We make toys and small consumer electricals on our own moulding and assembly lines. We want a foldable quadcopter with two cameras for hobby flyers of 14 and over, who carry it in a bag and fly it with our stock 2.4 GHz hand controller.

1. Volume is 100,000 a year. This is a cheap product, so cost counts in every choice, tooling and assembly minutes included.
2. Open, with the rotors turning, it stays within 330 x 330 mm and 70 mm high.
3. It folds by hand, with nothing taken off, into a case insert of 170 x 190 x 70 mm. The arms stay put when open and when folded.
4. It weighs 150 g at most, ready to fly.
5. It hovers for 7.5 minutes on one 3.7 V lithium cell, drawing no more than 19 W.
6. With the cell down to 3.7 V, full thrust is still 1.4 times the weight.
7. For noise and fingers, the rotors never exceed 5,500 rpm. A blocked rotor loses power within half a second.
8. One camera looks ahead and can be set by hand anywhere from level to straight down. The other always looks down. Both are 720p and send to a phone by Wi-Fi.
9. Two white front lights show the heading.
10. The battery changes without tools and refuses to go in upside down. It charges outside the craft within 3 hours, from our stock micro-USB lead, which has its own charge lamp. It must not charge below 0 or above 45 °C.
11. It lands on hard floors and gets knocked about. The owner can change a rotor with a small screwdriver. No wire shows outside.

We have a toolroom, moulding, printing, board assembly and packing. Regular suppliers do stamping, die casting, springs, turned and headed parts, plating, foam cutting, motors and cells.

# The design

**What the brief comes down to**

The budget is 118 g. The pieces added up one by one come nearer 134 g, so I size the drives for 134 g. Each rotor then lifts 0.134 x 9.81 / 4 = 0.33 N in hover. The 19 W and 5,500 rpm limits settle the rotors, and the case insert settles how the arms fold. Flight loads on the plastic are small; knocks and landings decide the walls.

**Decisions**

1. **Large, slow rotors.** Four two-blade rotors of 145 mm stand on a 154 mm square. They span 299 mm, and neighbouring discs clear each other by about 9 mm. I expect hover at 4,100 rpm and 4.9 mN·m per rotor. Rotors of 100 mm would fold smaller, but ideal hover power goes as 1/diameter. The motors' 15 W (4 x 1.65 A x 2.25 V) would become about 22 W at the same efficiency, which breaks the 19 W limit.

2. **Geared brushed motors.** An 8.5 x 20 coreless motor gives 0.6 mN·m per ampere. At a 2.8 A limit, less 0.25 A idle, that is 1.5 mN·m, so driving the rotor directly fails. Brushless motors would need four speed controllers, which a cheap product can't carry.
   - At the 5,500 rpm limit a rotor needs 4.9 x (5,500/4,100)² = 8.8 mN·m. Divided by 1.53 x 0.9, that asks for about 6.4 to 1.
   - A 9-tooth pinion and a 58-tooth gear of module 0.35 give 6.44 to 1 on 11.7 mm centres.
   - The tooth force is about 1 N. On a 2.5 mm face, with a form factor of 0.3, the root sees about 4 MPa.
   - The 2.8 A limit holds torque, not speed, so on a full cell a rotor that meets less drag can pass 5,500 rpm. The controller must therefore also cap each rotor at 5,000 rpm, which isn't in the model yet: the flight board reads only current, and needs a voltage tap at each motor. It will stop the motor's current for 0.1 ms, 100 times a second, and read the back-EMF, which is about 2.0 V at the cap.
   - The cap will be calibrated on every craft, against an optical counter. Magnets 60 K warmer than they were then lose about 7%, which lets a rotor reach 5,000/0.93 = 5,380 rpm.

3. **One carrier sets the gear centres.** A glass-filled nylon moulding holds the motor and both bronze bushes, so the shells' tolerances stay out of the mesh. The 2 mm steel shaft runs in bushes 9.1 mm apart, centre to centre. A clip under the lower bush takes the rotor's lift.

4. **Arms that fold flat, all at one height.** Folding one pair above the other would free the order of folding. But a pod is 35 mm high, and under a 61 mm craft that makes 96 mm against 70.
   - The rear arms swing forward 120° to lie by the narrow waist. The front arms swing back 100° and lie outside them.
   - The stowed pods clear each other by 0.7 mm. With the blades turned side by side, the craft measures about 152 x 168 mm.
   - The price is that the rear pair must fold first and the blades are lined up by hand.

5. **Rotor directions that hold the arms open.** Each rotor turns the way its own arm folds, so the motor's reaction presses the arm onto its open stop. The detent then deals mainly with handling.
   - A sprung acetal plunger drops into 0.7 mm notches in the arm's knuckle.
   - Leaving a notch takes about 5.5 N x 4.2 mm = 23 mN·m without friction, and an estimated 50 with it. The arm and rotor, 14 g at about 40 mm, need 5.5 mN·m for each g of shake.

6. **Fold posts that also join the body.** The body is an upper and a lower ABS shell. Eight 1.7 mm screws from below join them, four of them inside the hollow posts on which the arms turn. The motor cups are the feet and keep the belly cover 13 mm off the floor.

7. **A battery drawer in the tail.** The pack is 28.4 mm wide and slides between rails onto a two-blade plug. A sprung tongue latches it, and an off-centre keel refuses it upside down.
   - The 0.75 Ah cell gives 0.75 x 0.85 / 5.1 A = 0.125 h, or 7.5 minutes, using 85% of its charge.
   - There is 0.95 mm over the cell for swelling, taken up by soft foam.
   - The charge board travels with the pack. Its charger stops outside 0 to 45 °C.

8. **Cameras and lights in the nose and belly.** The front camera turns on two moulded trunnions. A rubber ring on each, squeezed about 0.2 mm, is meant to hold any angle without a screw to adjust. The second camera sits in the belly cover under the video board. The headlights sit behind separate polycarbonate lenses.

9. **Wires out of sight.**
   - Two leads per motor run inside the arm, round the fold post and into an arch inside the stub. Folding draws 9 mm from that arch.
   - Motor, lamp and board-link plugs have two, three and four ways, so a plug in the wrong kind of socket either won't enter or sits loose.
   - The Wi-Fi aerial is woven between pegs behind the brow.
   - The controller limits each motor to 2.8 A and cuts all four when one has been blocked for 0.2 s.

**Making**

- Moulding suits nearly all the plastic at this volume. Walls are mostly 0.8 to 1.4 mm, with about 1° of draft. Faces where mould halves shut on each other lean 3° or follow the wall.
- One arm mould serves all four corners, because the arm is symmetrical. The rotors need two moulds.
- Most snap hooks are formed by steel passing through openings beside them. Slides remain on the nose, rotors, dome cap and pack case.
- Shells, arms and covers are ABS. The rotors and pack are polypropylene, which bends before it breaks. The gear is acetal on a nylon pinion.
- The rotor shaft is cold headed from stainless 420, because its flange would waste bar on a lathe. It is knurled on the header too, then flatted, grooved, drilled, hardened, tempered and ground.
- Springs are coiled, foams die cut, and the boards assembled in-house.
- Bought: motors, bushes, clips, rubber rings, camera modules, LEDs, cell, switch, connectors and screws.

**Assembly**

1. Press the pinion onto the motor, bushes and motor into the carrier, and the gear onto the shaft.
2. Put the carrier in the arm, drop in the shaft, clip it, and lay the leads. Fit cup, wire cover and gear cover.
3. Close the camera and slip on its rubber rings. Load lenses, LEDs and camera into the nose from behind.
4. Fix the bottom camera to the video board, and the board to the belly cover. Screw the cover and then the nose to the lower shell.
5. Plug in the video board and screw down the flight board.
6. Set the arms on their posts, drop in the detents and plug in all leads.
7. Close the upper shell, drive its eight screws and snap in the rear panel.
8. Fit each rotor with one cross screw, and snap on the caps. Snap the pack shut round its cell and charge board, and slide it in.
9. Clamp the craft in a guarded test box, run each rotor under the optical counter and store its speed cap.

For service, a rotor needs one screw. An arm or motor means taking out the eight shell screws, and a new motor needs its speed cap set again.

**Check against the brief**

| Need | Verdict |
|---|---|
| 1. Cheap, 100,000 a year | not costed; tooling, parts and assembly minutes must be priced before release |
| 2. Open 330 x 330 x 70 | met: 299 x 299 x 61 |
| 3. Folded 170 x 190 x 70 | met: about 152 x 168 x 61, blades aligned |
| 3. Arms stay put | to be tested |
| 4. 150 g | met: 118 g budget, about 134 g by adding up pieces |
| 5. 7.5 minutes, 19 W | to be tested: 5.1 A x 3.7 V = 18.9 W, no margin; if a finished craft draws more, its mouldings must lose grams |
| 6. 1.4 times weight at 3.7 V | to be tested with the speed cap working: the cell should give 5,100 rpm, and the cap leaves 5,000, so (5,000/4,100)² = 1.49; the need is 4,100 x √1.4 = 4,850 rpm |
| 7. 5,500 rpm | open until the flight board has the speed cap: 5,000 rpm, about 5,380 with warm magnets; then to be tested on a full cell, with warm motors from both ends of their tolerance |
| 7. Blocked rotor | set to 0.2 s, to be tested |
| 8. Cameras | met: tilt 0 to 90°, second camera fixed downward, both 720p; the tilt's grip in flight and the Wi-Fi link to a phone are to be tested |
| 9. Lights | met: two |
| 10. Battery change, keying | met: thumb latch; upside down, pack and keel are 12.25 mm high and the door 11.35 mm |
| 10. Charging in 3 hours | to be tested: 0.75 Ah / 0.3 A = 2.5 h, plus the taper at the end; past 3 h, the charger's 0.3 A must go up |
| 10. Charging temperature | cut-off at 0 and 45 °C, to be tested |
| 11. Rotor change, hidden wires | met: one 1 mm cross screw a rotor; all leads run inside arms, stubs and body |
| 11. Knocks and landings | to be tested |
| Stock hand controller | open: the flight board has a receiver, but the controller's radio protocol must be asked of the buyer, and pairing tested |

**Weak spots I accept**

- Hover takes 4.9 of the 5.2 mN·m that the motors can give continuously, so added grams cost motor life.
- Brushed motors wear out.
- The folding order has to be learnt.
- The pack shows no charge state without the stock lead's lamp.

design.py (build123d, millimetres) builds the pieces and their assembly, and ends with product, the parts list, where each made piece names the folder of its shop programs. Its other words: bodies: what moves as one, the first standing still; joins: how the copies of a body hold; joints: a tree, each at 0 in the pose drawn; after: joints that move first; holds_by: the pair that keeps a setting, or hand, or load; stops: copies that meet at the end of a range; couples: gears, screws, belts and cables; followers: pushed along until they touch; springs: their two ends; cables: drawn only; order: each copy with the way it comes from, and how far; show: about six seconds of the product at work; comes_out: pulls right out; limbs: a latch, tab or flap that bends as part of its piece; yearly: how many are made in a year; spec: the ratings, loads, sizes and flows of such a product; drives: what moves each axis; balances: it walks, flies, swims or balances. Part 1 of 3:

FILE: design.py
"""Folding toy quadcopter with two cameras. The nose points to -y; the craft's left is +x."""

import math
from functools import cache

from build123d import *


# Layout
ROTOR_XY = 77  # rotor shafts on a square
ARM_ANGLE = 36  # open arms, from x
PIVOT = 42.5  # rotor shaft to fold axis
FRONT_FOLD, REAR_FOLD = 100, 120  # the rear pods stow by the waist, and the front pods beside them
CORNERS = {"front left": (1, -1), "front right": (-1, -1), "rear right": (-1, 1), "rear left": (1, 1)}

# Mouldings
WALL, UPPER_WALL, LIGHT_WALL = 1.0, 1.1, 0.9
DRAFT, POST_DRAFT, RIB_DRAFT, SHUT_OFF = 1.0, 0.8, 0.6, 3.0
SEAM = 0.2  # gap between covers
COVE, COVE_SINK = 0.5, 0.04  # radius of inside corners, and how far its toe runs into the wall
PLAY, LEAD_IN = 0.1, 0.3  # round what is located, a side, and the chamfer that finds it

# Hull. A row: y, then (x, z) of the top panel's edge, the flank, the shoulder's inner and outer crest and the
# top of the side, then the half width at the split, the width of the bilge, and the height of the belly.
SPLIT, BELLY, CHINE = 22, 16.7, 20
NOSE_Y, TAIL_Y = -68, 63
HULL = [
    (-72, 11.4, 33.4, 14.5, 33.4, 18.5, 32.9, 22.8, 31.4, 25.0, 27.0, 25.2, 3.0, 17.0),
    (-66, 11.8, 35.3, 14.5, 35.4, 18.5, 35.6, 23.8, 35.0, 25.6, 30.5, 25.8, 3.0, 16.9),
    (-60, 12.0, 37.0, 14.5, 37.1, 18.5, 37.4, 24.4, 37.3, 26.1, 33.0, 26.4, 3.1, 16.8),
    (-56, 12.2, 37.6, 14.5, 37.7, 18.5, 38.3, 24.6, 38.2, 26.5, 34.0, 26.8, 3.3, BELLY),
    (-50, 12.3, 38.3, 14.7, 38.8, 18.1, 42.9, 24.8, 42.7, 27.2, 36.0, 27.5, 3.6, BELLY),
    (-46, 12.3, 38.7, 14.8, 39.3, 18.1, 43.6, 25.0, 43.4, 27.7, 36.5, 28.0, 3.6, BELLY),
    (-30, 12.4, 40.1, 15.3, 40.5, 18.6, 42.6, 25.6, 42.3, 28.2, 37.0, 28.5, 3.6, BELLY),
    (-17, 12.5, 40.9, 15.3, 40.9, 18.7, 41.3, 25.4, 40.6, 27.4, 36.0, 27.7, 3.5, BELLY),
    (-7, 12.5, 41.1, 15.0, 41.0, 17.8, 40.6, 22.8, 38.8, 24.0, 35.0, 24.3, 3.0, BELLY),
    (4, 12.5, 41.2, 14.5, 41.1, 17.0, 40.6, 20.6, 38.3, 21.2, 35.0, 21.5, 2.6, BELLY),
    (22, 12.0, 41.1, 14.0, 41.0, 16.0, 40.6, 20.2, 38.2, 20.7, 35.0, 21.0, 2.5, BELLY),
    (54, 10.0, 40.3, 12.2, 40.2, 14.2, 40.0, 18.2, 37.7, 18.6, 34.5, 18.9, 2.3, BELLY),
    (66, 9.0, 38.9, 11.0, 38.8, 13.0, 38.6, 16.3, 35.6, 16.8, 32.0, 17.1, 2.0, BELLY),
]
HULL_BLENDS = (1.0, 1.8, 2.8, 2.6, 1.6, 0, 0.8, 1.0)  # length of the blend at each corner of a section
HULL_STEP = 3  # between lofted sections
PAD_TOP = 35.2  # pads at the rear stubs' roots
PAD = [(14, 22.2), (23.4, 22.6), (24.8, 25.6), (23.6, 51), (19.4, 57.4), (13, 57.4)]
NOSE_SEAM, NOSE_SEAM_R = [(12.9, -60), (15.9, -49.8), (21.4, -48.8), (24.8, -49.8), (32, -55.6)], 2  # in plan, over the shoulder
STILE_X, STILE_Y = 25.8, -50.6  # foot of the strip that backs that seam at each side
NOSE_BACK, BULKHEAD_T = -57.7, 1.2  # the same seam under the split, and the wall behind it
PANEL_SEAM = [(12.6, -17.5), (17, -14.3), (20, 0.3), (26, 3.3), (26, 54)]
PANEL_Z = 36.6
PANEL_HOOK_X, PANEL_HOOK_W, PANEL_CATCH, PANEL_BARB = 7, 3.4, 34.4, 0.85
KEY_Y, KEY_D, KEY_NECK, KEY_ROOT, KEY_SLOT, KEY_TOP, KEY_SLOPE = -31.4, 8.4, 3.8, -22.8, 0.8, 39.95, 4.5
KEY_T, KEY_GAP = 0.9, 0.3  # the key's tongue, and the room under its stem
NUB_Y, NUB_Z, NUB_R = 60.2, 39.1, 2.3

# Inside the shells
FRAME_HALF, FRAME_Z = 36, 36  # the frame across the shoulders, and its lower edge between the bosses
POST_D, POST_TOP, POST_BORE, POST_WEB = 5.4, 32, 3.5, 26.4  # hollow posts that the shell screws stand in
SHELL_POST_X, SHELL_POST_Y, LEAD_CLIP = 22, 41, 1.5  # and the slot beside each that grips a pair of motor leads
SHELL_POSTS = [(sx * SHELL_POST_X, sy * SHELL_POST_Y) for sx, sy in CORNERS.values()]
BOSS_D = 3.3
SMALL, MEDIUM, LARGE, SCREW_L = 1.0, 1.4, 1.7, 5  # thread-forming screws: diameters and length
PILOT = 0.8  # of a screw's diameter
FLOOR = BELLY + WALL
NOSE_SCREW_X, NOSE_SCREW_Y, NOSE_FLOOR = 16, -61, 16.8
EYE_X, EYE_Y, EYE_TOP, EYE_WALL, PEG_D = 5.5, -56.8, 35.8, 1.4, 2.4  # eyes of the nose, and the upper shell's pegs in them
HATCH_HALF, HATCH_Y0, HATCH_Y1, HATCH_Z = 12, -52, -17, 13  # belly opening and its cover
DOWN_CAMERA_Y, EAR_W = -38, 4.4
VENT_W, VENT_PITCH = 1.6, 3.4
RIB_T, RIM_TONGUES = 1.0, (-26, 12)  # ribs, and y of the tongues that line up the shells' rims
PIP_D, PIP_PITCH, PIP_ON_BLADE = 1.2, 3, 12  # a clockwise rotor and its stub bear one pip underneath, the others two

# Nose
NOSE_WALL = 1.2
BROW = [(11, NOSE_Y), (13.8, -67.7), (18.5, -64.2), (23.5, -62), (30, -57.9)]  # in plan, at the lamps
CHEEK = [(9, -67), (17, -67), (30, -63)]
BROW_TOP, CHEEK_TOP, CHEEK_SLOPE, CHEEK_R = 35, 28.4, 6, 1.6
CHIN_HALF, CHIN_Z = 12.5, 15.3
DISC_X, DISC_Z, DISC_D, DISC_SLOPE, DISC_DEPTH, DISC_BACK = 21.2, 40.2, 6.6, 37, 0.25, -50.2
LAMP_X, LAMP_Z, LAMP_SEAT, LAMP_D, LAMP_L = 21.9, 31.8, -59.4, 6, 5.4
LAMP_BLOCK, LENS_TAIL, LENS_EAR, LENS_EAR_W = 1, 2, 4.4, 2.4  # behind the LED's seat: the nose's block, and the lens with the ear that stops on it
WIFI_Y, WIFI_Z, WIFI_D, WIFI_PEGS = -65.8, 31, 0.8, (-10, 0, 10)  # the Wi-Fi aerial is woven between pegs behind the brow

# Stubs, in the frame of an arm: x runs from the rotor shaft toward the body, +y is the side that the arm folds to
STUB_HALF, STUB_TOP, STUB_BOTTOM, STUB_CHAMFER = 8.4, 34.2, 20.3, 1.3
STUB_TIP, STUB_TIP_HALF, STUB_CORNER, STUB_ROOT = 34.2, 3.5, 39, 80
RECESS_TOP, RECESS_R = 30.7, 1.2
STUB_FLOOR = STUB_BOTTOM + WALL

# Detent: a sprung plunger drops into notches of the knuckle, and holds the arm with about 50 mN m
NOTCH_DEPTH, NOTCH_ANGLE, NOTCH_Z, TIP_R = 0.7, 68, 26.3, 0.8
PLUNGER_HALF, PLUNGER_BOTTOM, PLUNGER_TOP, PLUNGER_WALL, PLUNGER_TRAVEL = 2.15, 26.7, 30.1, 0.8, 0.9
SPRING_X, SPRING_Z, SPRING_L, SPRING_FREE = 50.7, 28, 7, 8.5  # 4.2 N in a notch, 6 N out of it
SPRING_D, SPRING_WIRE, SPRING_COILS = 2.4, 0.4, 10
SPRING_SEAT, SEAT_LIFT = SPRING_X + SPRING_L, 0.3  # the seat's ramp lifts the spring off the plunger's tail
PLUNGER_TAIL, GUIDE_X = SPRING_SEAT + SEAT_LIFT + PLUNGER_WALL, 50.7

# Arm and pod, in the same frame
BEAM_HALF, BEAM_BOTTOM, BEAM_TOP, FLARE = 5.15, 23, 30.2, 21
BEAM_WALL, BEAM_ROOF, BRACE_Z, BRACE_HALF = 1.4, 1.2, 25.6, 7  # and the crossed ribs that keep the beam from twisting
DRUM_R, DRUM_TOP, BULGE_R = 13.4, 34, 5.4
KNUCKLE_R, KNUCKLE_WALL, SLEEVE_D = 6.6, 1.5, 7.6
KNUCKLE_RIB_Z, GUARD_R = 25.85, 5.5  # the leads wind round the sleeve under its ribs, and inside a guard ring of the stub
CUP_X, CUP_R, CUP_BLEND, FOOT_R = 12.1, 6.35, 3, 1.3
FIN_HALF, FIN_R, FIN_TOP_X, FIN_FOOT_X = 4.9, 1.8, -11.2, 1.4
SPINE_HALF, SPINE_Z, SPINE_H = 2.8, 5.5, 1.0  # raised strip on the fin's slope
CUP_SLOTS = [(2.4, 13), (5.5, 11), (7.9, 11), (11.6, 10.5), (14.2, 10.5)]  # x, and z of the lower end
CUP_SLOT_W, END_SLOT_ANGLE = 1.0, 42
COVER_R, COVER_TOP, COVER_HOLE = 12.7, 35.1, 9
HOOKS, HOOK_W, HOOK_R, HOOK_BARB, LEDGE_Z = (62, 114, 246, 298), 1.6, 11.75, 0.45, 28.7  # the hooks stand under the cover's rim notches
DECK = BEAM_BOTTOM + WALL  # underside of the carrier
POD_SCREW_Y, WIRE_SCREW_X, WIRE_SCREW_Z, WIRE_FLOOR = 10.2, 30, 23.1, 24.15

# Gear stage
MODULE, PINION_TEETH, GEAR_TEETH, SHIFT, BACKLASH = 0.35, 9, 58, 0.4, 0.1
MOTOR_X = MODULE * (PINION_TEETH + GEAR_TEETH) / 2
MOTOR_D, MOTOR_L, MOTOR_SHAFT_D, MOTOR_Z = 8.5, 20, 1.0, 28.2
PINION_Z, PINION_L = 29.3, 3.6
GEAR_Z, GEAR_W, GEAR_HUB_TOP, RIM_D = 29.8, 2.5, 33.2, 16.8
SHAFT_D, SHAFT_BOTTOM, SHAFT_TOP, SHAFT_CHAMFER = 2, 16, 44.4, 0.3
KNURL_D, KNURL_TOP, FLANGE_D, FLANGE_Z = 2.1, 32.8, 3.2, 29.2  # the gear is pressed over the knurl, down onto the flange
CROSS_Z, CROSS_D, FLAT_X, FLAT_Z = 42.5, 1.2, -0.7, 40  # the flat lines the rotor up with the cross hole
BUSH_D, BUSH_L, LOWER_BUSH, UPPER_BUSH = 5, 2.5, 17.5, 26.6
CLIP_Z, CLIP_T, CLIP_W, CLIP_GROOVE = 16.9, 0.4, 0.45, 1.5  # DIN 6799
PRESS, GEAR_PRESS, PINION_PRESS, GLUE_GAP = 0.09, 0.06, 0.05, 0.1  # interference in mouldings, and room for cement

# Rotor. A blade row: radius, then (x, z) of the leading and of the trailing edge, thickness and camber.
NECK_D, NECK_BOTTOM = 7.4, 33.8
HUB_D, HUB_BOTTOM, HUB_TOP, DOME_TOP = 11.6, 46.3, 55, 61
BLADE = [
    (1.5, 4.1, 52.6, -4.2, 47.5, 1.4, 0.2),
    (7, 5.3, 52.9, -5.6, 47.4, 1.3, 0.4),
    (15, 6.8, 53.1, -7.6, 47.4, 1.1, 0.7),
    (23, 7.9, 53.1, -9.1, 47.5, 1.0, 0.9),
    (32, 7.6, 52.7, -8.5, 47.6, 0.95, 0.85),
    (50, 6.6, 51.8, -6.9, 47.8, 0.9, 0.7),
    (67, 5.6, 51.0, -5.3, 48.0, 0.85, 0.55),
    (70, 4.9, 50.75, -5.05, 48.05, 0.8, 0.45),
    (71.7, 3.5, 50.35, -4.8, 48.1, 0.8, 0.3),
    (72.5, 1.2, 49.75, -4.1, 48.3, 0.8, 0.1),
]
BLADE_EDGE = 0.72  # blunt, so that they fill
CROSS_SEAT, BORE_PLAY = 2.6, 0.03  # where the cross screw's head bears, and a side round the shaft
POCKET_R, POCKET_Z = 4.9, 47.5  # the hub is cored under its cap
LUG_W, LUG_H, LUG_Z = 3, 0.4, 53.3  # two lugs in it catch the cap's bead
BEAD_CATCH, BEAD_PLAY, BEAD_LAND, BEAD_RAMP = 0.3, 0.15, 0.3, 1.4  # the bead's reach and its room under the lugs, its crest and its lead-in
BEAD_Z = LUG_Z - BEAD_PLAY

# Front camera, about its tilt axis
TILT_Y, TILT_Z = -63.5, 20.8
CAMERA_W, CAMERA_H, CAMERA_R, CAMERA_FACE, CAMERA_WALL, LENS_RING = 16, 11.4, 4.8, 7, 1.15, 8.3
TRUNNION_D, COLLAR_D, COLLAR_X, BEARING_X, BEARING_T = 3, 5.2, 8.1, 8.95, 1.2
TRUNNION_END = BEARING_X + BEARING_T + 0.6
MODULE_W, MODULE_T, BARREL_D, BARREL_L = 8, 3, 7, 3  # camera module
CAMERA_PAD_T = 2  # foam that sticks the bottom module under the video board

# Pack
PACK_HALF, PACK_Y0, PACK_Y1, PACK_Z0, PACK_Z1, PACK_WALL = 14.2, -10, 71, 17.85, 28.9, 0.8
PACK_FLOOR = PACK_Z0 + PACK_WALL
TUNNEL_HALF, TUNNEL_TOP = PACK_HALF + 0.2, PACK_Z1 + 0.2
GRIPS, GRIP_H = (65.2, 67.2, 69.2), 0.7  # ridges round its head
KEEL_X, KEEL_H = 8, 1.2  # the door refuses it upside down
CLASPS, CLASP_L, CLASP_BARB, CLASP_Z = (2, 21, 40, 59), 4, 0.5, 20.1  # hooks of the floor, in windows of the case
LATCH_ROOT, LATCH_HALF, LATCH_T, LATCH_SWING = 49.3, 6, 1.5, 6.5
BARB_Y, BARB_HALF, BARB_H, BARB_PLAY = 60.5, 3.5, 1.1, 0.4
CELL_W, CELL_L, CELL_T, CELL_Y = 25, 42, 8.5, 27.5  # 852540 with its protection board
CUSHION_W, CUSHION_L, CUSHION_T = 12, 30, 1.3  # foam over the cell, which leaves it room to swell
POWER_X, POWER_W, POWER_H, POWER_L, POLE_PITCH = 6, 8, 4, 6, 4  # blade connector
PLUG_WALL = 1.2  # of the pocket round its plug, which hangs under the flight board
PLUG_Y, PLUG_L = PACK_Y0 - PLUG_WALL - 2 * PLAY, 4
USB_X, USB_W, USB_H = -6, 8.4, 3.3  # window for a micro-USB B socket
CROSS_RIB_HALF = 11.5  # the rib between the charge board and the cell

# Boards: centre, size, and z of the underside
FLIGHT_Y, FLIGHT_W, FLIGHT_L, FLIGHT_T, FLIGHT_Z = -18.5, 35, 45, 0.8, 31.2
VIDEO_Y, VIDEO_W, VIDEO_L, VIDEO_T, VIDEO_Z = -34.5, 22, 34, 0.8, 20.6
CHARGE_Y, CHARGE_W, CHARGE_L, CHARGE_T, CHARGE_Z = -2.1, 24, 14, 0.8, 19.5
FLIGHT_TOP, VIDEO_TOP, CHARGE_TOP = FLIGHT_Z + FLIGHT_T, VIDEO_Z + VIDEO_T, CHARGE_Z + CHARGE_T
FLIGHT_POST_X, FLIGHT_POST_Y = 15, (-33, -14)
FLIGHT_SCREWS = [(s * FLIGHT_POST_X, y) for y in FLIGHT_POST_Y for s in (1, -1)]
HATCH_SCREWS = FLIGHT_SCREWS[:2]  # from below, in the same posts
VIDEO_SCREWS = [(s * 8.6, -41.5) for s in (1, -1)]
# Sockets: x, y and turn; unturned, the leads leave toward -y
MOTOR_SOCKETS = [(sx * 14, -24, sx * 90) if sy < 0 else (sx * 13.5, 0.5, 180) for sx, sy in CORNERS.values()]
LAMP_SOCKETS = [(s * 8.5, -37.6, 0) for s in (1, -1)]
LINK_SOCKETS = [(0, -38.2, 0), (0, -39.2, 0)]  # on the flight and on the video board
LEAD_PITCH, PLUG_H = 1.2, 2.4
MOTOR_WAYS, LAMP_WAYS, LINK_WAYS = 2, 3, 4  # each kind of lead has a plug of its own width; a headlight's middle way is empty
CELL_PADS = [(POWER_X - s * POLE_PITCH / 2, 2.85) for s in (1, -1)]
THERMISTOR_PAD, CHARGER_X = (-1.3, 3.4), -5.5
RIBBON_SOCKETS, RIBBON_MOUTH = (-46.6, -29), 4.4  # on the video board facing forward, and under it facing back
WIFI_MODULE_Y, WIFI_SOCKET = -28.3, (-4.5, 6.1)
BAROMETER, AERIAL = (7.6, -2.6), (-5.4, 2.4)
FOAM_W, FOAM_T, FOAM_CORNER, FOAM_Z, FOAM_BITE = 6, 6, 0.8, 33, 0.9  # stuck under the rear panel, whose ribs sink into it as far as the barometer does
SWITCH_W, SWITCH_H, SWITCH_TRAVEL = 6, 4.3, 0.25
BOARD_CORNER, BOARD_HOLE = 1.5, 1.7

ON_FLOOR, HANGING = (Align.CENTER, Align.CENTER, Align.MIN), (Align.CENTER, Align.CENTER, Align.MAX)


def tan(degrees):
    return math.tan(math.radians(degrees))


def polar(radius, degrees, x=0):
    return x + radius * math.cos(math.radians(degrees)), radius * math.sin(math.radians(degrees))


def arm_place(sx, sy):
    """The frame of the open arm at that corner."""
    along, across = polar(1, ARM_ANGLE)
    return Location((sx * ROTOR_XY, sy * ROTOR_XY, 0), (0, 0, math.degrees(math.atan2(-sy * across, -sx * along))))


def both(*solids):
    """Solids and their mirror images left to right."""
    return [*solids, *(s.mirror(Plane.YZ) for s in solids)]


def four(*solids):
    """Solids drawn in an arm's frame, at all four stubs."""
    rear = [s.moved(arm_place(1, 1)) for s in solids]
    return both(*rear, *(s.mirror(Plane.XZ) for s in rear))


def symmetric(points):
    """The whole outline from its +x half."""
    return [*points, *((-x, y) for x, y in reversed(points))]


def inset(points, by):
    """A counter-clockwise polygon with its sides moved inward."""
    corners = [Vector(p) for p in points]
    inward = [Vector(0, 0, 1).cross(b - a).normalized() for a, b in zip(corners, corners[1:] + corners[:1])]
    moved = [p + (m + n) * (by / (1 + m.dot(n))) for p, m, n in zip(corners, inward[-1:] + inward, inward)]
    return [(p.X, p.Y) for p in moved]


def outline(points, radius=0):
    """A polygon, its corners rounded."""
    with BuildSketch() as sketch:
        Polygon(*points, align=None)
        if radius:
            fillet(sketch.vertices(), radius)
    return sketch.sketch


def drafted(sketch, z0, z1, angle=DRAFT):
    """The sketch raised from z0 to z1, up or down, its walls leaning in by the draft angle."""
    way = Vector(0, 0, math.copysign(1, z1 - z0))
    solid = Solid.extrude(sketch.face().moved(Pos(0, 0, z0)), way * abs(z1 - z0))
    walls = [f for f in solid.faces() if abs(f.normal_at().Z) < 0.5]
    return solid.draft(walls, Plane((0, 0, z0), z_dir=way), angle) if angle else solid


def post(x, y, d, root, tip, angle=POST_DRAFT):
    """A boss or a core pin along z, d across at its tip and wider at its root."""
    high = abs(tip - root)
    plane = Plane((x, y, root), z_dir=(0, 0, tip - root))
    return Solid.make_cone(d / 2 + high * tan(angle), d / 2, high, plane) if angle else Solid.make_cylinder(d / 2, high, plane)


def rib(x0, x1, y0, y1, root, tip, angle=RIB_DRAFT):
    """A rib or block along z, true to size at its tip and wider at its root."""
    return drafted(outline([(x0, y0), (x1, y0), (x1, y1), (x0, y1)]), tip, root, -angle)


def spigot(x, y, d, root, tip):
    """A post with a lead-in at its tip."""
    solid = post(x, y, d, root, tip)
    return solid.chamfer(LEAD_IN, None, solid.edges().group_by(Axis.Z)[-1 if tip > root else 0])


def web(a, b, root, tip, thick=RIB_T):
    """A rib from a to b in plan."""
    run = Vector(b) - Vector(a)
    return rib(0, run.length, -thick / 2, thick / 2, root, tip).moved(Location((*a, 0), (0, 0, math.degrees(math.atan2(run.Y, run.X)))))


def inside_corners(solid):
    """The edges at which two faces of a solid meet in a hollow."""
    sides = {}
    for face in solid.faces():
        for edge in face.edges():
            sides.setdefault(edge, []).append((face.normal_at(edge @ 0.5), edge % 0.5))
    return [edge for edge, ((normal, along), *others) in sides.items() if others and normal.cross(others[0][0]).dot(along) < -0.5]


def coved(face, root, *solids, radius=COVE):
    """Ribs and bosses that stand on a flat wall, or hang from it, rounded into its face and into each other. Their feet go on to root."""
    way = math.copysign(1, face - root)
    level = face - way * COVE_SINK
    with BuildPart() as standing:
        add([*solids, rib(-100, 100, -100, 100, level - way * 10, level, 0)])
        fillet([e for e in inside_corners(standing.part) if abs(e.center().Z - level) < 0.01 or abs((e % 0.5).Z) > 0.9], radius)
        toes = Plane((0, 0, face - way * COVE_SINK / 2), z_dir=(0, 0, way))
        split(bisect_by=toes)
        extrude(standing.faces().filter_by(toes).group_by(Axis.Z)[0 if way > 0 else -1], amount=abs(toes.origin.Z - root), dir=(0, 0, -way))
    return standing.solids()


def ribbed(room, *ribs):
    """A room under a curved roof, less the ribs that hang in it, their roots rounded."""
    left = room.cut(*ribs).solid()
    tips = [r.bounding_box().min.Z for r in ribs]
    return left.fillet(COVE, [e for e in new_edges(room, *ribs, combined=left) if all(abs(e.center().Z - z) > 0.01 for z in tips)])


def along_y(solid):
    """A feature drawn along z in (x, height), laid along y: its z becomes -y."""
    return solid.moved(Plane.XZ.location)


def between(rows, at):
    """The row at a place, on curves that pass through the given rows and never overshoot them."""
    rates = [[(v - u) / (b[0] - a[0]) for u, v in zip(a, b)] for a, b in zip(rows, rows[1:])]
    slopes = [rates[0], *([2 * p * q / (p + q) if p * q > 0 else 0 for p, q in zip(a, b)] for a, b in zip(rates, rates[1:])), rates[-1]]
    k = min(max(sum(r[0] <= at for r in rows) - 1, 0), len(rows) - 2)
    h = rows[k + 1][0] - rows[k][0]
    t = (at - rows[k][0]) / h
    return [(1 + 2 * t) * (1 - t) ** 2 * a + t * (1 - t) ** 2 * h * p + t * t * (3 - 2 * t) * b + t * t * (t - 1) * h * q
            for a, b, p, q in zip(rows[k], rows[k + 1], slopes[k], slopes[k + 1])]


def hull_corners(y):
    """The corners of the hull's section on the +x side, from the top down."""
    *top, half, bilge, belly = between(HULL, y)[1:]
    return [Vector(x, y, z) for x, z in (*zip(top[::2], top[1::2]), (half, SPLIT), (half - 0.1, CHINE), (half - bilge, belly))]


def hull_section(y, wall, part):
    """The section at y, a wall inside the skin: "upper", "lower" or "whole". A room runs 1 past the split."""
    outer, ahead = hull_corners(y), hull_corners(y + 0.1)
    chain = [Vector(0, y, outer[0].Z), *outer, Vector(0, y, outer[-1].Z)]
    inward = [Vector(0, 1, 0).cross(b - a).normalized() for a, b in zip(chain, chain[1:])]
    corners = []
    for p, q, m, n in zip(outer, ahead, inward, inward[1:]):
        lean = max(abs((q - p).dot(m)), abs((q - p).dot(n))) / 0.1
        corners.append(p + (m + n) * (wall * math.hypot(1, lean) / (1 + m.dot(n))))
    corners[5] = Vector(corners[5].X, y, SPLIT + bool(wall) * {"upper": -1, "lower": 1, "whole": 0}[part])
    kept = {"upper": slice(0, 6), "lower": slice(5, 8), "whole": slice(0, 8)}[part]
    share = [(min(blend / (p - a).length, 0.42), min(blend / (p - b).length, 0.42)) for a, p, b, blend in zip(chain, outer, chain[2:], HULL_BLENDS)]
    chain = [Vector(0, y, corners[0].Z), *corners, Vector(0, y, corners[-1].Z)]
    right = [(p + (a - p) * s, p, p + (b - p) * t) for a, p, b, (s, t) in zip(chain, corners, chain[2:], share)][kept]
    ring = right + [tuple(Vector(-p.X, y, p.Z) for p in reversed(bend)) for bend in reversed(right)]
    edges = []
    for bend, following in zip(ring, ring[1:] + ring[:1]):
        if (bend[2] - bend[0]).length:
            edges.append(Edge.make_bezier(*bend))
        edges.append(Edge.make_line(bend[2], following[0]))
    return Wire(edges)


@cache
def hull(wall, part):
    """The lofted body: the nose's stretch of it if whole, else the shells', closed at the tail."""
    if part == "whole":
        return Solid.make_loft([hull_section(HULL[0][0] + k * HULL_STEP / 2, wall, part) for k in range(20)])
    body = Solid.make_loft([hull_section(y, wall, part) for y in range(-66 if wall else -63, HULL[-1][0] + 1, HULL_STEP)])
    return body.split(Plane((0, TAIL_Y - wall, SPLIT), z_dir=(0, -1, -tan(DRAFT) if part == "upper" else tan(DRAFT))))


def stub(wall, part):
    """A fixed stub in the arm's frame, or the room a wall inside it."""
    plan = [(STUB_TIP, -STUB_TIP_HALF), (STUB_CORNER, -STUB_HALF), (STUB_ROOT, -STUB_HALF), (STUB_ROOT, STUB_HALF), (STUB_CORNER, STUB_HALF), (STUB_TIP, STUB_TIP_HALF)]
    if part == "lower":
        return drafted(outline(inset(plan, wall)), SPLIT + bool(wall), STUB_BOTTOM + wall)
    with BuildPart() as solid:
        add(drafted(outline(inset(plan, wall)), SPLIT - bool(wall), STUB_TOP - wall))
        chamfer(solid.edges().group_by(Axis.Z)[-1], STUB_CHAMFER - 0.6 * wall)
    return solid.solid()


def pad(wall, part):
    """A pad at a rear stub's root, or the room a wall inside it."""
    if part == "lower":
        return drafted(outline(inset(PAD, wall), 1.8 - wall), SPLIT + bool(wall), STUB_BOTTOM + wall)
    with BuildPart() as solid:
        add(drafted(outline(inset(PAD, wall), 1.8 - wall), SPLIT - bool(wall), PAD_TOP - wall))
        chamfer(solid.edges().group_by(Axis.Z)[-1], 0.4)
    return solid.solid()


@cache
def airframe(wall, part, body=None):
    """Hull, pads and stubs of the upper or the lower shell as one solid, or the room a wall inside them; body stands for the plain hull."""
    with BuildPart() as solid:
        add(body or hull(wall, part))
        add(both(pad(wall, part)) + four(stub(wall, part)))
    return solid.part


def recess_end(fold):
    """x of the jamb that stops a folded arm, at its top."""
    return PIVOT + BEAM_HALF / math.sin(math.radians(fold)) - STUB_HALF / tan(fold)


def recess(fold):
    """The opening in a stub that its arm swings in; the tops of its jambs are the arm's stops."""
    jamb, end = PLAY - BEAM_HALF, recess_end(fold)  # the jambs lean as the steel that shuts between them must
    opening = drafted(outline([(STUB_TIP - 2, jamb), (PIVOT, jamb), (end, 4), (end, STUB_HALF + 2), (STUB_TIP - 2, STUB_HALF + 2)]), RECESS_TOP, SPLIT - 1, -SHUT_OFF)
    return opening.fillet(RECESS_R, [opening.edges().group_by(Axis.Z)[-1].sort_by(Axis.X)[-1]])


def recesses():
    rear, front = (recess(fold).moved(arm_place(1, 1)) for fold in (REAR_FOLD, FRONT_FOLD))
    return both(rear, front.mirror(Plane.XZ))


def nose_plan(gap):
    """All that lies ahead of the nose's seam from above, and gap behind it."""
    return outline(inset(symmetric([(NOSE_SEAM[-1][0], -90), *reversed(NOSE_SEAM)]), -gap), NOSE_SEAM_R)


def chin_zone(gap, top=SPLIT + 2):
    """All that lies ahead of the lower shell, and gap behind it."""
    back = [(NOSE_BACK + gap + abs(z - SPLIT) * tan(SHUT_OFF), z) for z in (0, SPLIT, top)]
    return along_x([(-91, 0), *back, (-91, top)], -30, 30)


def nose_zone():
    """The nose's part of the hull."""
    with BuildPart() as zone:
        add(drafted(nose_plan(0), SPLIT - 1, 60, 0))
        split(bisect_by=Plane((0, NOSE_BACK, SPLIT + 0.05), z_dir=(0, -tan(SHUT_OFF), 1)))
        add(chin_zone(0, CHEEK_TOP))
    return zone.part


def nose_opening():
    """The upper shell's opening for the nose, over which it comes straight down."""
    return drafted(nose_plan(SEAM / 2), SPLIT - 1, 60, -RIB_DRAFT)


def stiles():
    """Strips inside the upper shell's sides, at the edge of that opening: their faces lean, so that the mould's halves shut beside them."""
    run = Vector(NOSE_SEAM[-1]) - Vector(NOSE_SEAM[-2])
    return both(rib(0, 2, -4, 0.7, 42, SPLIT - 1.5, SHUT_OFF).moved(Location((STILE_X, STILE_Y, 0), (0, 0, math.degrees(math.atan2(run.Y, run.X))))))


def panel_zone(gap):
    """The rear panel's part of the hull, and gap round it."""
    return drafted(outline(inset(symmetric(PANEL_SEAM), -gap)), PANEL_Z, 50, -DRAFT if gap else DRAFT)


@cache
def nose_form(wall):
    """The nose as one solid, or the room a wall inside it: the hull, faced off by brow and cheeks, on its chin."""
    brow = Pos(0, 0, BROW_TOP - 0.4 * wall) * outline(inset(symmetric([*BROW, (30, -40)]), wall), 2).face()
    ledge = Plane((0, LAMP_SEAT, CHEEK_TOP + 0.3 - wall), z_dir=(0, -tan(CHEEK_SLOPE), 1))
    with BuildPart() as face:
        add(drafted(outline(inset(symmetric([*CHEEK, (30, -42)]), wall), 2), 5, BROW_TOP, 0))
        split(bisect_by=ledge, keep=Keep.BOTTOM)
        fillet(face.faces().sort_by(Axis.Z)[-1].edges(), CHEEK_R - wall)
        add([Solid.extrude(brow, (0, 0, -31)), Solid.extrude(brow, (0, 9, 11))])
    with BuildPart() as form:
        add(hull(wall, "whole"))
        add(face.part, mode=Mode.INTERSECT)
        chin = outline(inset(symmetric([(CHIN_HALF, CHIN_Z), (CHIN_HALF, SPLIT)]), wall), 0.6)
        add(along_y(drafted(chin, -NOSE_BACK - 1 - wall, -NOSE_Y - wall - 0.2)))
    return form.part


def blade_row(radius):
    """Leading edge, middle of the camber line, trailing edge, and thickness of a clockwise blade along +y."""
    _, lead_x, lead_z, trail_x, trail_z, thick, camber = between(BLADE, radius)
    lead, trail = Vector(lead_x, radius, lead_z), Vector(trail_x, radius, trail_z)
    return lead, lead * 0.55 + trail * 0.45 + Vector(0, 0, camber), trail, thick


def blade_radii(count=30):
    """Radii of the lofted sections, closer toward the tip."""
    root, tip = BLADE[0][0], BLADE[-1][0]
    return [root + (tip - root) * (1 - (1 - k / count) * (1 - 0.75 * k / count)) for k in range(count + 1)]


@cache
def blade():
    sections = []
    for radius in blade_radii():
        lead, middle, trail, thick = blade_row(radius)
        edge, half = Vector(0, 0, BLADE_EDGE / 2), Vector(0, 0, thick / 2)
        sections.append(Wire([Edge.make_three_point_arc(lead + edge, middle + half, trail + edge), Edge.make_line(trail + edge, trail - edge),
                              Edge.make_three_point_arc(trail - edge, middle - half, lead - edge), Edge.make_line(lead - edge, lead + edge)]))
    return Solid.make_loft(sections)


def arm_plan(wall, beam_wall):
    """Drum, flare and beam from below, or the room inside their walls."""
    turn = math.degrees(math.atan2(BEAM_HALF, FLARE) + math.acos(DRUM_R / math.hypot(FLARE, BEAM_HALF)))
    half = inset([(PIVOT, -BEAM_HALF), (PIVOT, BEAM_HALF), (FLARE, BEAM_HALF), polar(DRUM_R, turn), (0, 0)], beam_wall)[1:3]
    side = [(PIVOT, half[0][1]), half[1], polar(DRUM_R - wall, turn)]
    with BuildSketch() as plan:
        with BuildLine():
            Polyline(*((x, -y) for x, y in reversed(side)), *side)
            ThreePointArc(side[-1], (wall - DRUM_R, 0), (side[-1][0], -side[-1][1]))
        make_face()
    return plan.sketch


def drum_plan(radius, bulge):
    """The drum with its bulge over the pinion."""
    with BuildSketch() as plan:
        Circle(radius)
        with Locations((MOTOR_X, 0)):
            Circle(bulge)
    return plan.sketch


@cache
def cup_form(wall):
    """The motor cup with its sloping fin, or the room a wall inside it."""
    top, slope = BEAM_BOTTOM + 0.5 + 2 * wall, (FIN_FOOT_X - FIN_TOP_X) / BEAM_BOTTOM
    toe = lambda z: FIN_FOOT_X + wall * math.hypot(1, slope) - slope * z
    sections = []
    for z in (wall, top):
        less = wall + (BEAM_BOTTOM - z) * tan(DRAFT)
        with BuildSketch(Plane.XY.offset(z)) as section:
            add(outline([(toe(z), less - FIN_HALF), (CUP_X + 1, less - FIN_HALF), (CUP_X + 1, FIN_HALF - less), (toe(z), FIN_HALF - less)], FIN_R - wall))
            with Locations((CUP_X, 0)):
                Circle(CUP_R - less)
            fillet(section.vertices().filter_by_position(Axis.X, CUP_X - CUP_R, CUP_X), CUP_BLEND + wall)
        sections.append(section.sketch)
    with BuildPart() as spine:
        ends = [(toe(z) - high, SPINE_HALF - wall - (BEAM_BOTTOM - z) * tan(DRAFT), z) for z, high in ((SPINE_Z + wall, SPINE_H), (top, SPINE_H / 4))]
        loft([Pos(0, 0, z) * outline([(x, -half), (x + 5, -half), (x + 5, half), (x, half)], 1.2 - wall) for x, half, z in ends], ruled=True)
    with BuildPart() as form:
        loft(sections, ruled=True)
        fillet(form.edges().group_by(Axis.Z)[0], FOOT_R - wall)
        add(spine.part)
    return form.part


def camera_plan(wall):
    with BuildSketch() as plan:
        RectangleRounded(CAMERA_W - 2 * wall, CAMERA_H - 2 * wall, CAMERA_R - wall)
    return plan.sketch


def sector(profile, middle, arc):
    """An outline in (radius, z), revolved about z through arc degrees round the direction middle."""
    return Solid.revolve(Plane.XZ.location * outline(profile).face(), arc, Axis.Z).rotate(Axis.Z, middle - arc / 2)


def along_x(profile, x0, x1):
    """An outline in (y, z), drawn out from x0 to x1."""
    return Solid.extrude(Plane.YZ.offset(x0).location * outline(profile).face(), (x1 - x0, 0, 0))


def slab(half, root, tip):
    """All within half of the plane x = 0 at the height tip, and more toward root: it tapers a hook's sides."""
    return rib(-half, half, -100, 100, root, tip, SHUT_OFF)


def teeth(count, shift, backlash):
    """Involute spur teeth of 20 degrees, the first on +x."""
    pitch = MODULE * count / 2
    base, tip, root = pitch * math.cos(math.radians(20)), pitch + MODULE * (1 + shift), pitch - MODULE * (1.25 - shift)
    involute = lambda r: math.tan(a := math.acos(min(base / r, 1))) - a
    thick = MODULE * (math.pi / 2 + 2 * shift * tan(20)) - backlash
    half = lambda r: math.degrees(thick / (2 * pitch) + involute(pitch) - involute(r))
    radii, step, edges = (root, (root + tip) / 2, tip), 360 / count, []
    for turn in (k * step for k in range(count)):
        edges += [Edge.make_three_point_arc(*(polar(r, turn - half(r)) for r in radii)),
                  Edge.make_line(polar(tip, turn - half(tip)), polar(tip, turn + half(tip))),
                  Edge.make_three_point_arc(*(polar(r, turn + half(r)) for r in reversed(radii))),
                  Edge.make_line(polar(root, turn + half(root)), polar(root, turn + step - half(root)))]
    return Face(Wire(edges))


# Body

def panel_catches():
    """x and y of the rear panel's hooks, one at its front edge and two at its rear edge, each with the way out of the panel."""
    return [(0, PANEL_SEAM[0][1], -1), *((s * PANEL_HOOK_X, PANEL_SEAM[-1][1], 1) for s in (1, -1))]


def pack_door(part):
    """The opening for the pack in the tail of the upper or the lower shell."""
    root, tip = (SPLIT - 1, TUNNEL_TOP) if part == "upper" else (SPLIT + 1, FLOOR + 0.05)
    door = rib(-TUNNEL_HALF, TUNNEL_HALF, TAIL_Y - 3, TAIL_Y + 3, root, tip, SHUT_OFF)
    return door + rib(KEEL_X - RIB_T, KEEL_X + RIB_T, TAIL_Y - 2, TAIL_Y + 2, tip - 1, tip + KEEL_H, SHUT_OFF) if part == "upper" else door


def bay_roof(y0, y1):
    """A length of the rib that holds the pack down."""
    return rib(-RIB_T / 2, RIB_T / 2, y0, y1, 42, TUNNEL_TOP + 0.05)


def key_face():
    return Plane((0, KEY_Y, KEY_TOP), x_dir=(1, 0, 0), z_dir=(0, -tan(KEY_SLOPE), 1))


def roof_cove(face, way, foot, lean):
    """The round between the upper shell's roof and sides and a cross wall, whose face looks along way from y = face at z = foot."""
    y, shift, sections = face + way * (COVE - COVE_SINK), way * (STUB_TOP - foot) * tan(lean), []
    for deep, along in (polar(COVE, turn) for turn in (10, 45, 85)):
        sections.append(hull_section(y - way * along + shift, UPPER_WALL + COVE - deep - 2 * COVE_SINK, "upper").moved(Pos(0, -shift)))
    cove = rib(-30, 30, *sorted((sections[0].center().Y, face - way * RIB_T / 4)), 45, foot, 0) - Solid.make_loft(sections)
    return cove.rotate(Axis((0, y, foot), (1, 0, 0)), -way * lean)


def make_upper_shell():
    key = key_face()
    (x, y), roof, root = SHELL_POSTS[0], STUB_TOP - UPPER_WALL, STUB_TOP - WALL / 2
    with BuildPart() as cabin:  # the room in the hull
        add(ribbed(hull(UPPER_WALL, "upper"), bay_roof(PANEL_SEAM[-1][1] + 0.6, TAIL_Y)))
        add(web((-FRAME_HALF, y), (FRAME_HALF, y), 46, POST_TOP + 0.2), mode=Mode.SUBTRACT)  # this frame ties the tall bosses to each other and to the stubs
        add([roof_cove(y + way * RIB_T / 2, way, POST_TOP + 0.4, RIB_DRAFT) for way in (1, -1)], mode=Mode.SUBTRACT)
        add(rib(-x, x, y - RIB_T, y + RIB_T, POST_TOP - 1, FRAME_Z, 0))
        add(roof_cove(TAIL_Y - UPPER_WALL, -1, SPLIT - 0.5, DRAFT), mode=Mode.SUBTRACT)
    with BuildPart() as fittings:  # all else that hangs from the roof
        add([spigot(x, y, BOSS_D, 46, POST_WEB + WALL) for x, y in SHELL_POSTS])
        add([*both(web((x, y), (FRAME_HALF, y), 46, POST_TOP + 0.2), web((x, y), (x + 7, y - 8), 46, POST_TOP + 0.2)), *stiles()])
        add(four(*coved(roof, root, web((PIVOT + KNUCKLE_R + 0.9, 0), (SPRING_SEAT - 0.3, 0), STUB_TOP, PLUNGER_TOP + 0.15))))  # keeps the detent down
        add(both(spigot(EYE_X, EYE_Y, PEG_D, 40, EYE_TOP - NOSE_WALL - LEAD_IN)))
        jamb = rib(STUB_TIP, PIVOT, -STUB_HALF, 0.2 - BEAM_HALF, STUB_TOP, SPLIT - 2) - post(PIVOT, 0, 2 * KNUCKLE_R + 0.3, SPLIT - 3, STUB_TOP + 0.5, RIB_DRAFT)
        add(four(*jamb.solids()))  # backs the open stop
        add(post(0, KEY_Y, 2, 42, FLIGHT_TOP + SWITCH_H + KEY_GAP))  # stem of the power key
        with BuildSketch(key.offset(-1.4)):
            Circle(KEY_D / 2 - 0.4)
        extrude(amount=1)
        for x, y, way in panel_catches():
            near, far = y + way * (SEAM + 0.05), y + way * (SEAM + 1.05)
            add(rib(x - PANEL_HOOK_W / 2 - 0.6, x + PANEL_HOOK_W / 2 + 0.6, min(near, far), max(near, far), 42, PANEL_CATCH + 0.05))
    with BuildPart() as pivot:  # boss of a pivot screw, and the thrust ring that takes the post's end
        add(coved(roof, root, post(PIVOT, 0, SLEEVE_D + 0.6, root, BEAM_TOP + 0.15)))
        add(post(PIVOT, 0, POST_D + 0.15, BEAM_TOP, roof), mode=Mode.SUBTRACT)
        add(spigot(PIVOT, 0, BOSS_D, root, POST_WEB + WALL))
        fillet(inside_corners(pivot.part), COVE - PLAY)
    with BuildPart() as room:
        add(airframe(UPPER_WALL, "upper", cabin.solid()))
        add(fittings.part, mode=Mode.SUBTRACT)
    with BuildPart() as shell:
        add(airframe(0, "upper"))
        roots = [e for e in inside_corners(shell.part) if e.center().Z < PAD_TOP - 0.1]  # of the stubs and pads, toward the waist
        fillet([e for e in roots if 5 - SHELL_POST_Y < e.center().Y < PAD[3][1]], COVE)
        with Locations((0, NUB_Y, NUB_Z)):
            Sphere(NUB_R, arc_size1=5, align=ON_FLOOR)
        add(room.part, mode=Mode.SUBTRACT)
        add([nose_opening(), panel_zone(SEAM), pack_door("upper"), *recesses()], mode=Mode.SUBTRACT)
        add(four(pivot.solid()))
        pilot = lambda x, y: post(x, y, PILOT * LARGE, POST_WEB, POST_WEB + SCREW_L + 1.2, 0)
        add([*four(pilot(PIVOT, 0)), *(pilot(x, y) for x, y in SHELL_POSTS)], mode=Mode.SUBTRACT)
        add([post(x, y, 1.1, POST_WEB + SCREW_L + 1, 41.6, 0.6) for x, y in SHELL_POSTS[:2]], mode=Mode.SUBTRACT)  # cores the tall bosses
        with BuildSketch(Plane.XY.offset(KEY_TOP - 3)):  # the slot that frees the key on its tongue
            with Locations((0, KEY_Y)):
                Circle(KEY_D / 2 + KEY_SLOT)
                Rectangle(KEY_NECK + 2 * KEY_SLOT, KEY_ROOT - KEY_Y, align=(Align.CENTER, Align.MIN))
                Circle(KEY_D / 2, mode=Mode.SUBTRACT)
                Rectangle(KEY_NECK, KEY_ROOT - KEY_Y, align=(Align.CENTER, Align.MIN), mode=Mode.SUBTRACT)
        extrude(amount=6, mode=Mode.SUBTRACT)
        under = [(y, KEY_TOP - KEY_T + (y - KEY_Y) * tan(KEY_SLOPE)) for y in (KEY_Y + KEY_D / 2 - 0.2, KEY_ROOT)]
        add(along_x([*under, (KEY_ROOT + 1, under[1][1] - 1), (under[0][0] - 0.1, under[0][1] - 1)], -KEY_NECK / 2 - 0.3, KEY_NECK / 2 + 0.3), mode=Mode.SUBTRACT)  # thins the tongue
        with BuildSketch(key.offset(-0.3)):  # sunk power sign
            Circle(2.9)
            Circle(2.2, mode=Mode.SUBTRACT)
            Rectangle(2.8, 4, align=(Align.CENTER, Align.MIN), mode=Mode.SUBTRACT)
            with Locations((0, 1.4)):
                SlotOverall(3.8, 0.7, rotation=90)
        extrude(amount=1, mode=Mode.SUBTRACT)
    return shell.part


def screw_post(x, y, root):
    """A hollow post of the lower shell: the screw's head lies under its web, the upper shell's boss above it."""
    return spigot(x, y, POST_D, root, POST_TOP), [post(x, y, POST_BORE, POST_TOP + 1, POST_WEB + WALL), post(x, y, POST_BORE, BELLY - 1, POST_WEB), post(x, y, LARGE + 0.3, POST_WEB - 1, POST_TOP, 0)]


def camera_stop(profile):
    """A profile in (y, z) at the pad on the bulkhead that stops the camera when it looks down."""
    return (along_x(profile, -3, 3) & slab(2, SPLIT + 2, BELLY - 1)).solid()


def hinge_fittings():
    """Pivot post, thrust pad and lead guard, the detent's guide and seat, and tongues behind the stops, in the arm's frame."""
    floor, slot, face = STUB_FLOOR - 0.5, PLUNGER_HALF + 0.15, STUB_HALF - UPPER_WALL - 0.2
    with BuildPart() as hinge:
        add([screw_post(PIVOT, 0, floor)[0], *coved(STUB_FLOOR, floor, post(PIVOT, 0, SLEEVE_D, floor, BEAM_BOTTOM - PLAY))])
        guard = [(GUARD_R, floor), (GUARD_R + RIB_T, floor), (GUARD_R + RIB_T, BEAM_BOTTOM - SEAM), (GUARD_R, BEAM_BOTTOM - SEAM)]
        add(coved(STUB_FLOOR, floor, sector(guard, 135, 290).moved(Pos(PIVOT, 0))))
        guide = [rib(GUIDE_X, PLUNGER_TAIL + 0.7, y, y + RIB_T, FLOOR, PLUNGER_TOP) for y in (slot, -slot - RIB_T)]
        guide += [web((x, -slot - 0.4), (x, slot + 0.4), FLOOR, PLUNGER_BOTTOM - 0.05) for x in (GUIDE_X + 1.1, PLUNGER_TAIL - 0.4)]
        heel, knee, ramp = SPRING_SEAT + 2.6, SPRING_Z + SPRING_D / 2, SEAT_LIFT + 0.2
        seat = [(SPRING_SEAT - 2.1, FLOOR), (heel + 0.15, FLOOR), (heel, PLUNGER_TOP), (SPRING_SEAT + ramp, PLUNGER_TOP), (SPRING_SEAT, knee + 0.1),
                (SPRING_SEAT, SPRING_Z - SPRING_D / 2 - 0.05), (SPRING_SEAT - 2, SPRING_Z - SPRING_D / 2 - 0.05)]
        add(coved(STUB_FLOOR, FLOOR, *guide, (along_y(drafted(outline(seat), -1, 1, 0)) & web((GUIDE_X, 0), (heel + 1, 0), FLOOR - 1, PLUNGER_TOP + 1)).solid()))
        for x, s in ((recess_end(REAR_FOLD) + 0.7, 1), (PIVOT + 5, -1)):
            add([*coved(STUB_FLOOR, floor, rib(x, x + 4, *sorted((s * face, s * (face - RIB_T))), floor, SPLIT + 3)), rib(x + 0.2, x + 3.8, *sorted((s * (face - 0.4), s * (face + 0.8))), floor, SPLIT)])
    return hinge.solids()


def pips(clockwise):
    """How far each pip of a rotor's or a stub's mark lies from the first."""
    return [0] if clockwise else [0, PIP_PITCH]


def rim_tongue(y):
    """A tongue of the lower shell that stands inside the upper shell's wall."""
    side, chine, bilge = (Vector(p.X, p.Z) for p in hull_corners(y)[5:])
    face = side.X - UPPER_WALL - 0.15
    foot = chine + (bilge - chine) * ((chine.X - face + 1.25) / (chine.X - bilge.X))
    profile = [(side.X - 0.6, SPLIT), (face, SPLIT), (face - 0.15, SPLIT + 2), (face - 1.15, SPLIT + 2), (foot.X, foot.Y + 0.7), (side.X - 0.6, CHINE + 0.3)]
    return (along_y(drafted(outline(profile), -y - 3, -y + 3, 0)) & rib(0, 40, y - 1.5, y + 1.5, BELLY, SPLIT + 3)).solid()

def make_lower_shell():
    root, bulkhead, hatch = FLOOR - 0.4, NOSE_BACK + 1, rib(-HATCH_HALF, HATCH_HALF, HATCH_Y0, HATCH_Y1, BELLY - 1, FLOOR + 1, 0)
    lugs = [(BEARING_X + 0.1, BEARING_X + 2.1, TILT_Y + TRUNNION_D / 2 + PLAY, TILT_Z - 1.4),  # finger behind a trunnion
            (NOSE_SCREW_X - 1.7, NOSE_SCREW_X + 1.7, NOSE_SCREW_Y - 1.7, NOSE_FLOOR + NOSE_WALL + 0.1)]  # lug for a nose screw
    with BuildPart() as side:
        face, end = TUNNEL_HALF + 0.05, TAIL_Y - WALL / 2  # rail for the pack, which flares into the door
        plan = outline([(face, PACK_Y0), (face + RIB_T, PACK_Y0), (face + RIB_T, end - 4), (face + RIB_T + 0.4, end), (face + 0.4, end), (face, end - 4)]).face()
        rail = drafted(plan.fillet_2d(10, plan.vertices().group_by(Axis.Y)[1]), SPLIT, root, -RIB_DRAFT)
        girder = web((FLIGHT_POST_X + 0.3, bulkhead - 2), (FLIGHT_POST_X + 0.3, FLIGHT_POST_Y[0]), root, SPLIT)  # beside the hatch
        strut = web((BEARING_X - 0.5, bulkhead - 1.6), (FLIGHT_POST_X + 0.3, HATCH_Y0 + 1), root, SPLIT)  # from the finger to it
        add(coved(FLOOR, root, rail, girder, strut, *(post(FLIGHT_POST_X, y, BOSS_D, root, FLIGHT_Z) for y in FLIGHT_POST_Y)))
        split(bisect_by=Plane.XZ.offset(-bulkhead + 0.2), keep=Keep.BOTTOM)
        add([web((FLIGHT_POST_X + 0.1, y), (SHELL_POST_X - POST_D / 2 - PLAY - LEAD_CLIP, y), root, SPLIT + 3) for y in (SHELL_POST_Y, -SHELL_POST_Y)])  # lead clips
        add(coved(FLOOR, root, rib(TUNNEL_HALF + 0.2, TUNNEL_HALF + 1.3, -1.5, 2.5, root, FLIGHT_Z)))  # rest for the flight board
        add([rib(x0, x1, reach, bulkhead, SPLIT, z0) for x0, x1, reach, z0 in lugs])
        for y, floor in ((-SHELL_POST_Y, FLOOR), (SHELL_POST_Y, STUB_FLOOR)):
            add(coved(floor, root, screw_post(SHELL_POST_X, y, floor - 0.5)[0]))
    with BuildPart() as holder:  # pocket that backs the battery plug, and whose rear wall stops the pack
        half, front, top = POWER_W / 2 + PLAY, PLUG_Y - PLUG_L - PLAY, CHARGE_TOP + POWER_H
        pocket, lead_in = (rib(POWER_X - half, POWER_X + half, front, PLUG_Y + PLAY, top + 0.1, z, angle) for z, angle in ((root - 1, RIB_DRAFT), (top - 0.6, 25)))
        add(coved(FLOOR, root, (rib(POWER_X - half - PLUG_WALL, POWER_X + half + PLUG_WALL, front - PLUG_WALL, PACK_Y0 - PLAY, root, top) - pocket).solid()))
        add(lead_in, mode=Mode.SUBTRACT)
        add(rib(POWER_X - 3, POWER_X + 3, PLUG_Y - 1, PACK_Y0 + 1, 30, CHARGE_TOP), mode=Mode.SUBTRACT)
    with BuildPart() as outside:
        add(rib(-60, 60, NOSE_BACK + 5, TAIL_Y + 5, BELLY - 2, STUB_FLOOR, 0))
        add(airframe(WALL / 4, "lower"), mode=Mode.SUBTRACT)
    with BuildPart() as fittings:
        add([*four(*hinge_fittings()), *both(*side.solids()), holder.solid()])
        add([outside.part, hatch], mode=Mode.SUBTRACT)
    with BuildPart() as hold:  # the room in the hull, behind the bulkhead
        add(hull(WALL, "lower"))
        split(bisect_by=Plane((0, NOSE_BACK + SEAM + BULKHEAD_T, SPLIT), z_dir=(0, 1, tan(SHUT_OFF))))
        fillet(hold.faces().sort_by(Axis.Y)[0].edges().sort_by(Axis.Z)[:-1], COVE)
    with BuildPart() as shell:
        add(airframe(0, "lower"))
        add(airframe(WALL, "lower", hold.solid()), mode=Mode.SUBTRACT)
        add([chin_zone(SEAM), pack_door("lower"), hatch], mode=Mode.SUBTRACT)
        with BuildSketch(Plane.XY.offset(BELLY - 1)):
            with Locations((0, 8), (0, 36)):  # vents under the pack
                with GridLocations(VENT_PITCH, 1, 7, 1):
                    SlotOverall(24, VENT_W, rotation=90)
            with Locations((0, BARB_Y + BARB_PLAY)):  # window for the pack's latch
                Rectangle(2 * BARB_HALF + 1, 3.4, align=(Align.CENTER, Align.MAX))
        extrude(amount=WALL + 2, mode=Mode.SUBTRACT)
        add(camera_stop([(TILT_Y + CAMERA_H / 2, BELLY + 0.1), (bulkhead, BELLY + 0.1), (bulkhead, SPLIT), (NOSE_BACK + SEAM, SPLIT)]))
        add([fittings.part, *both(*(rim_tongue(y) for y in RIM_TONGUES))])
        add([post(GUIDE_X + step, 0, PIP_D, STUB_BOTTOM + 0.1, STUB_BOTTOM - 0.3, 10).moved(place) for place, hand in zip(ARMS, CLOCKWISE) for step in pips(hand)])
        add([*four(*screw_post(PIVOT, 0, STUB_FLOOR)[1]), *(bore for x, y in SHELL_POSTS for bore in screw_post(x, y, FLOOR)[1])], mode=Mode.SUBTRACT)
        pilots = [post(x, y, PILOT * MEDIUM, FLIGHT_Z - SCREW_L, FLIGHT_Z + 1, 0) for x, y in FLIGHT_SCREWS]
        pilots += [post(x, y, PILOT * MEDIUM, BELLY - 1, BELLY + SCREW_L, 0) for x, y in HATCH_SCREWS]
        add([*pilots, *both(post(NOSE_SCREW_X, NOSE_SCREW_Y, PILOT * MEDIUM, BELLY, SPLIT + 1, 0))], mode=Mode.SUBTRACT)
    return shell.part


def panel_hook(x, y, way, profile):
    """A profile in (out of the panel, z) at one of its hooks."""
    hook = along_x([(y + way * out, z) for out, z in profile], -PANEL_HOOK_W, PANEL_HOOK_W) & slab(PANEL_HOOK_W / 2, 50, PANEL_CATCH - 2)
    return hook.solid().moved(Pos(x, 0))


def make_rear_panel():
    (x, y), start, end = BAROMETER, FLIGHT_Y + FLIGHT_L / 2 + 1.5, PANEL_SEAM[-1][1] - 0.7
    ribs = [bay_roof(start, end).split(Plane((0, end - 5, TUNNEL_TOP), z_dir=(0, -tan(20), 1)))]  # ramped toward the door
    ribs += [web((x + k, y - FOAM_W / 2), (x + k, y + FOAM_W / 2), 42, FOAM_Z + FOAM_T - FOAM_BITE) for k in (-1.5, 1.5)]  # press the foam
    with BuildPart() as panel:
        add(hull(0, "upper"))
        add(ribbed(hull(WALL, "upper"), *ribs), mode=Mode.SUBTRACT)
        keep = panel_zone(0).fuse(rib(-2, 2, start - 0.4, end + 0.4, TUNNEL_TOP - 1, PANEL_Z + 1, 0))
        add(keep, mode=Mode.INTERSECT)
        for x, y, way in panel_catches():  # hooks
            roof = hull_corners(y)[0].Z - 0.5
            add(panel_hook(x, y, way, [(0, roof), (0.08, PANEL_CATCH), (PANEL_BARB, PANEL_CATCH), (PANEL_BARB, PANEL_CATCH - 0.3), (0.1, PANEL_CATCH - 1.5), (-0.95, PANEL_CATCH - 1.5), (-1.05, roof)]))
    return panel.part


def camera_arch():
    """The opening in the nose that the camera tilts in."""
    half, top = CAMERA_W / 2 + SEAM, TILT_Z + CAMERA_H / 2
    return along_y(drafted(outline(symmetric([(half, 5), (half, top)]), CAMERA_R + 0.1), 0.5 - NOSE_Y, -NOSE_BACK - 1, -SHUT_OFF))


def nose_screw_hole():
    return post(NOSE_SCREW_X, NOSE_SCREW_Y, MEDIUM + 0.3, CHIN_Z - 4, NOSE_FLOOR + NOSE_WALL + 0.1)


def nose_eye():
    return post(EYE_X, EYE_Y, PEG_D + 2 * PLAY, CHIN_Z - 4, EYE_TOP + 0.3, RIB_DRAFT)


def make_nose():
    slot = TRUNNION_D + 2 * PLAY
    with BuildPart() as fittings:  # drawn in (x, height)
        add(rib(BEARING_X, BEARING_X + BEARING_T, CHIN_Z, TILT_Z + 4, 70, -NOSE_BACK - 1, 0.5))  # bearing wall of a trunnion
        add(rib(BEARING_X - 1, BEARING_X + 2, TILT_Z - slot / 2, TILT_Z + slot / 2, -NOSE_BACK - 2, -TILT_Y), mode=Mode.SUBTRACT)
        with Locations(Location((BEARING_X + 0.5, TILT_Z, -TILT_Y), (0, 90, 0))):
            Cylinder(slot / 2, 3, mode=Mode.SUBTRACT)
        add(rib(LAMP_X - 3.9, 30, LAMP_Z - 3.9, 37.6, 70, -LAMP_SEAT - LAMP_BLOCK))  # block round a lamp
    with BuildPart() as room:
        add(nose_form(NOSE_WALL))
        add(both(*(along_y(s) for s in fittings.solids())), mode=Mode.SUBTRACT)
        add([along_y(post(x, WIFI_Z + (-1) ** k * WIFI_D, 1.2, 70, -WIFI_Y - 1.2)) for k, x in enumerate(WIFI_PEGS)], mode=Mode.SUBTRACT)
    with BuildPart() as tab:  # under the upper shell's tongue
        half = PEG_D / 2 + PLAY + EYE_WALL
        add(along_y(rib(EYE_X - half, EYE_X + half, EYE_TOP - NOSE_WALL, EYE_TOP, 66, -EYE_Y - half)))
        add(hull(NOSE_WALL / 2, "whole"), mode=Mode.INTERSECT)
        add(nose_eye(), mode=Mode.SUBTRACT)
    with BuildPart() as disc:  # sunk into a shoulder
        with BuildSketch(Plane.XZ.offset(-DISC_BACK)):
            with Locations((DISC_X, DISC_Z)):
                Ellipse(DISC_D / 2, DISC_D / 2 * math.sin(math.radians(DISC_SLOPE)))
        extrude(amount=10)
        add(hull(DISC_DEPTH, "whole"), mode=Mode.SUBTRACT)
    with BuildPart() as nose:
        add(nose_form(0))
        add(room.part, mode=Mode.SUBTRACT)
        add(nose_zone(), mode=Mode.INTERSECT)
        add(both(tab.solid()))
        add(camera_arch(), mode=Mode.SUBTRACT)
        lamp = along_y(post(LAMP_X, LAMP_Z, LAMP_D + GLUE_GAP, 70, -LAMP_SEAT - LENS_TAIL, 0))
        add(both(lamp, disc.solid(), nose_screw_hole()), mode=Mode.SUBTRACT)
    return nose.part


def hatch_form(wall):
    """The belly cover as one solid, or the room a wall inside it."""
    plan = inset(symmetric([(HATCH_HALF + 1.1, HATCH_Y0 - 1.1), (HATCH_HALF + 1.1, HATCH_Y1 + 1.1)]), wall)
    with BuildPart() as form:
        add(drafted(outline(plan, 2.5 - wall), BELLY + wall / 100, HATCH_Z + wall, SHUT_OFF))
        fillet(form.edges().group_by(Axis.Z)[0], 1.4 - wall)
    return form.part


def module_fences(y, root, tip):
    """Two ribs with lead-ins that flank a camera module's square base, and keep its picture level."""
    fence = rib(MODULE_W / 2 + 0.05, MODULE_W / 2 + 0.05 + WALL, y - 3, y + 3, root, tip)
    return both(fence.chamfer(LEAD_IN, None, fence.edges().group_by(Axis.Z)[-1 if tip > root else 0].sort_by(Axis.X)[:1]))
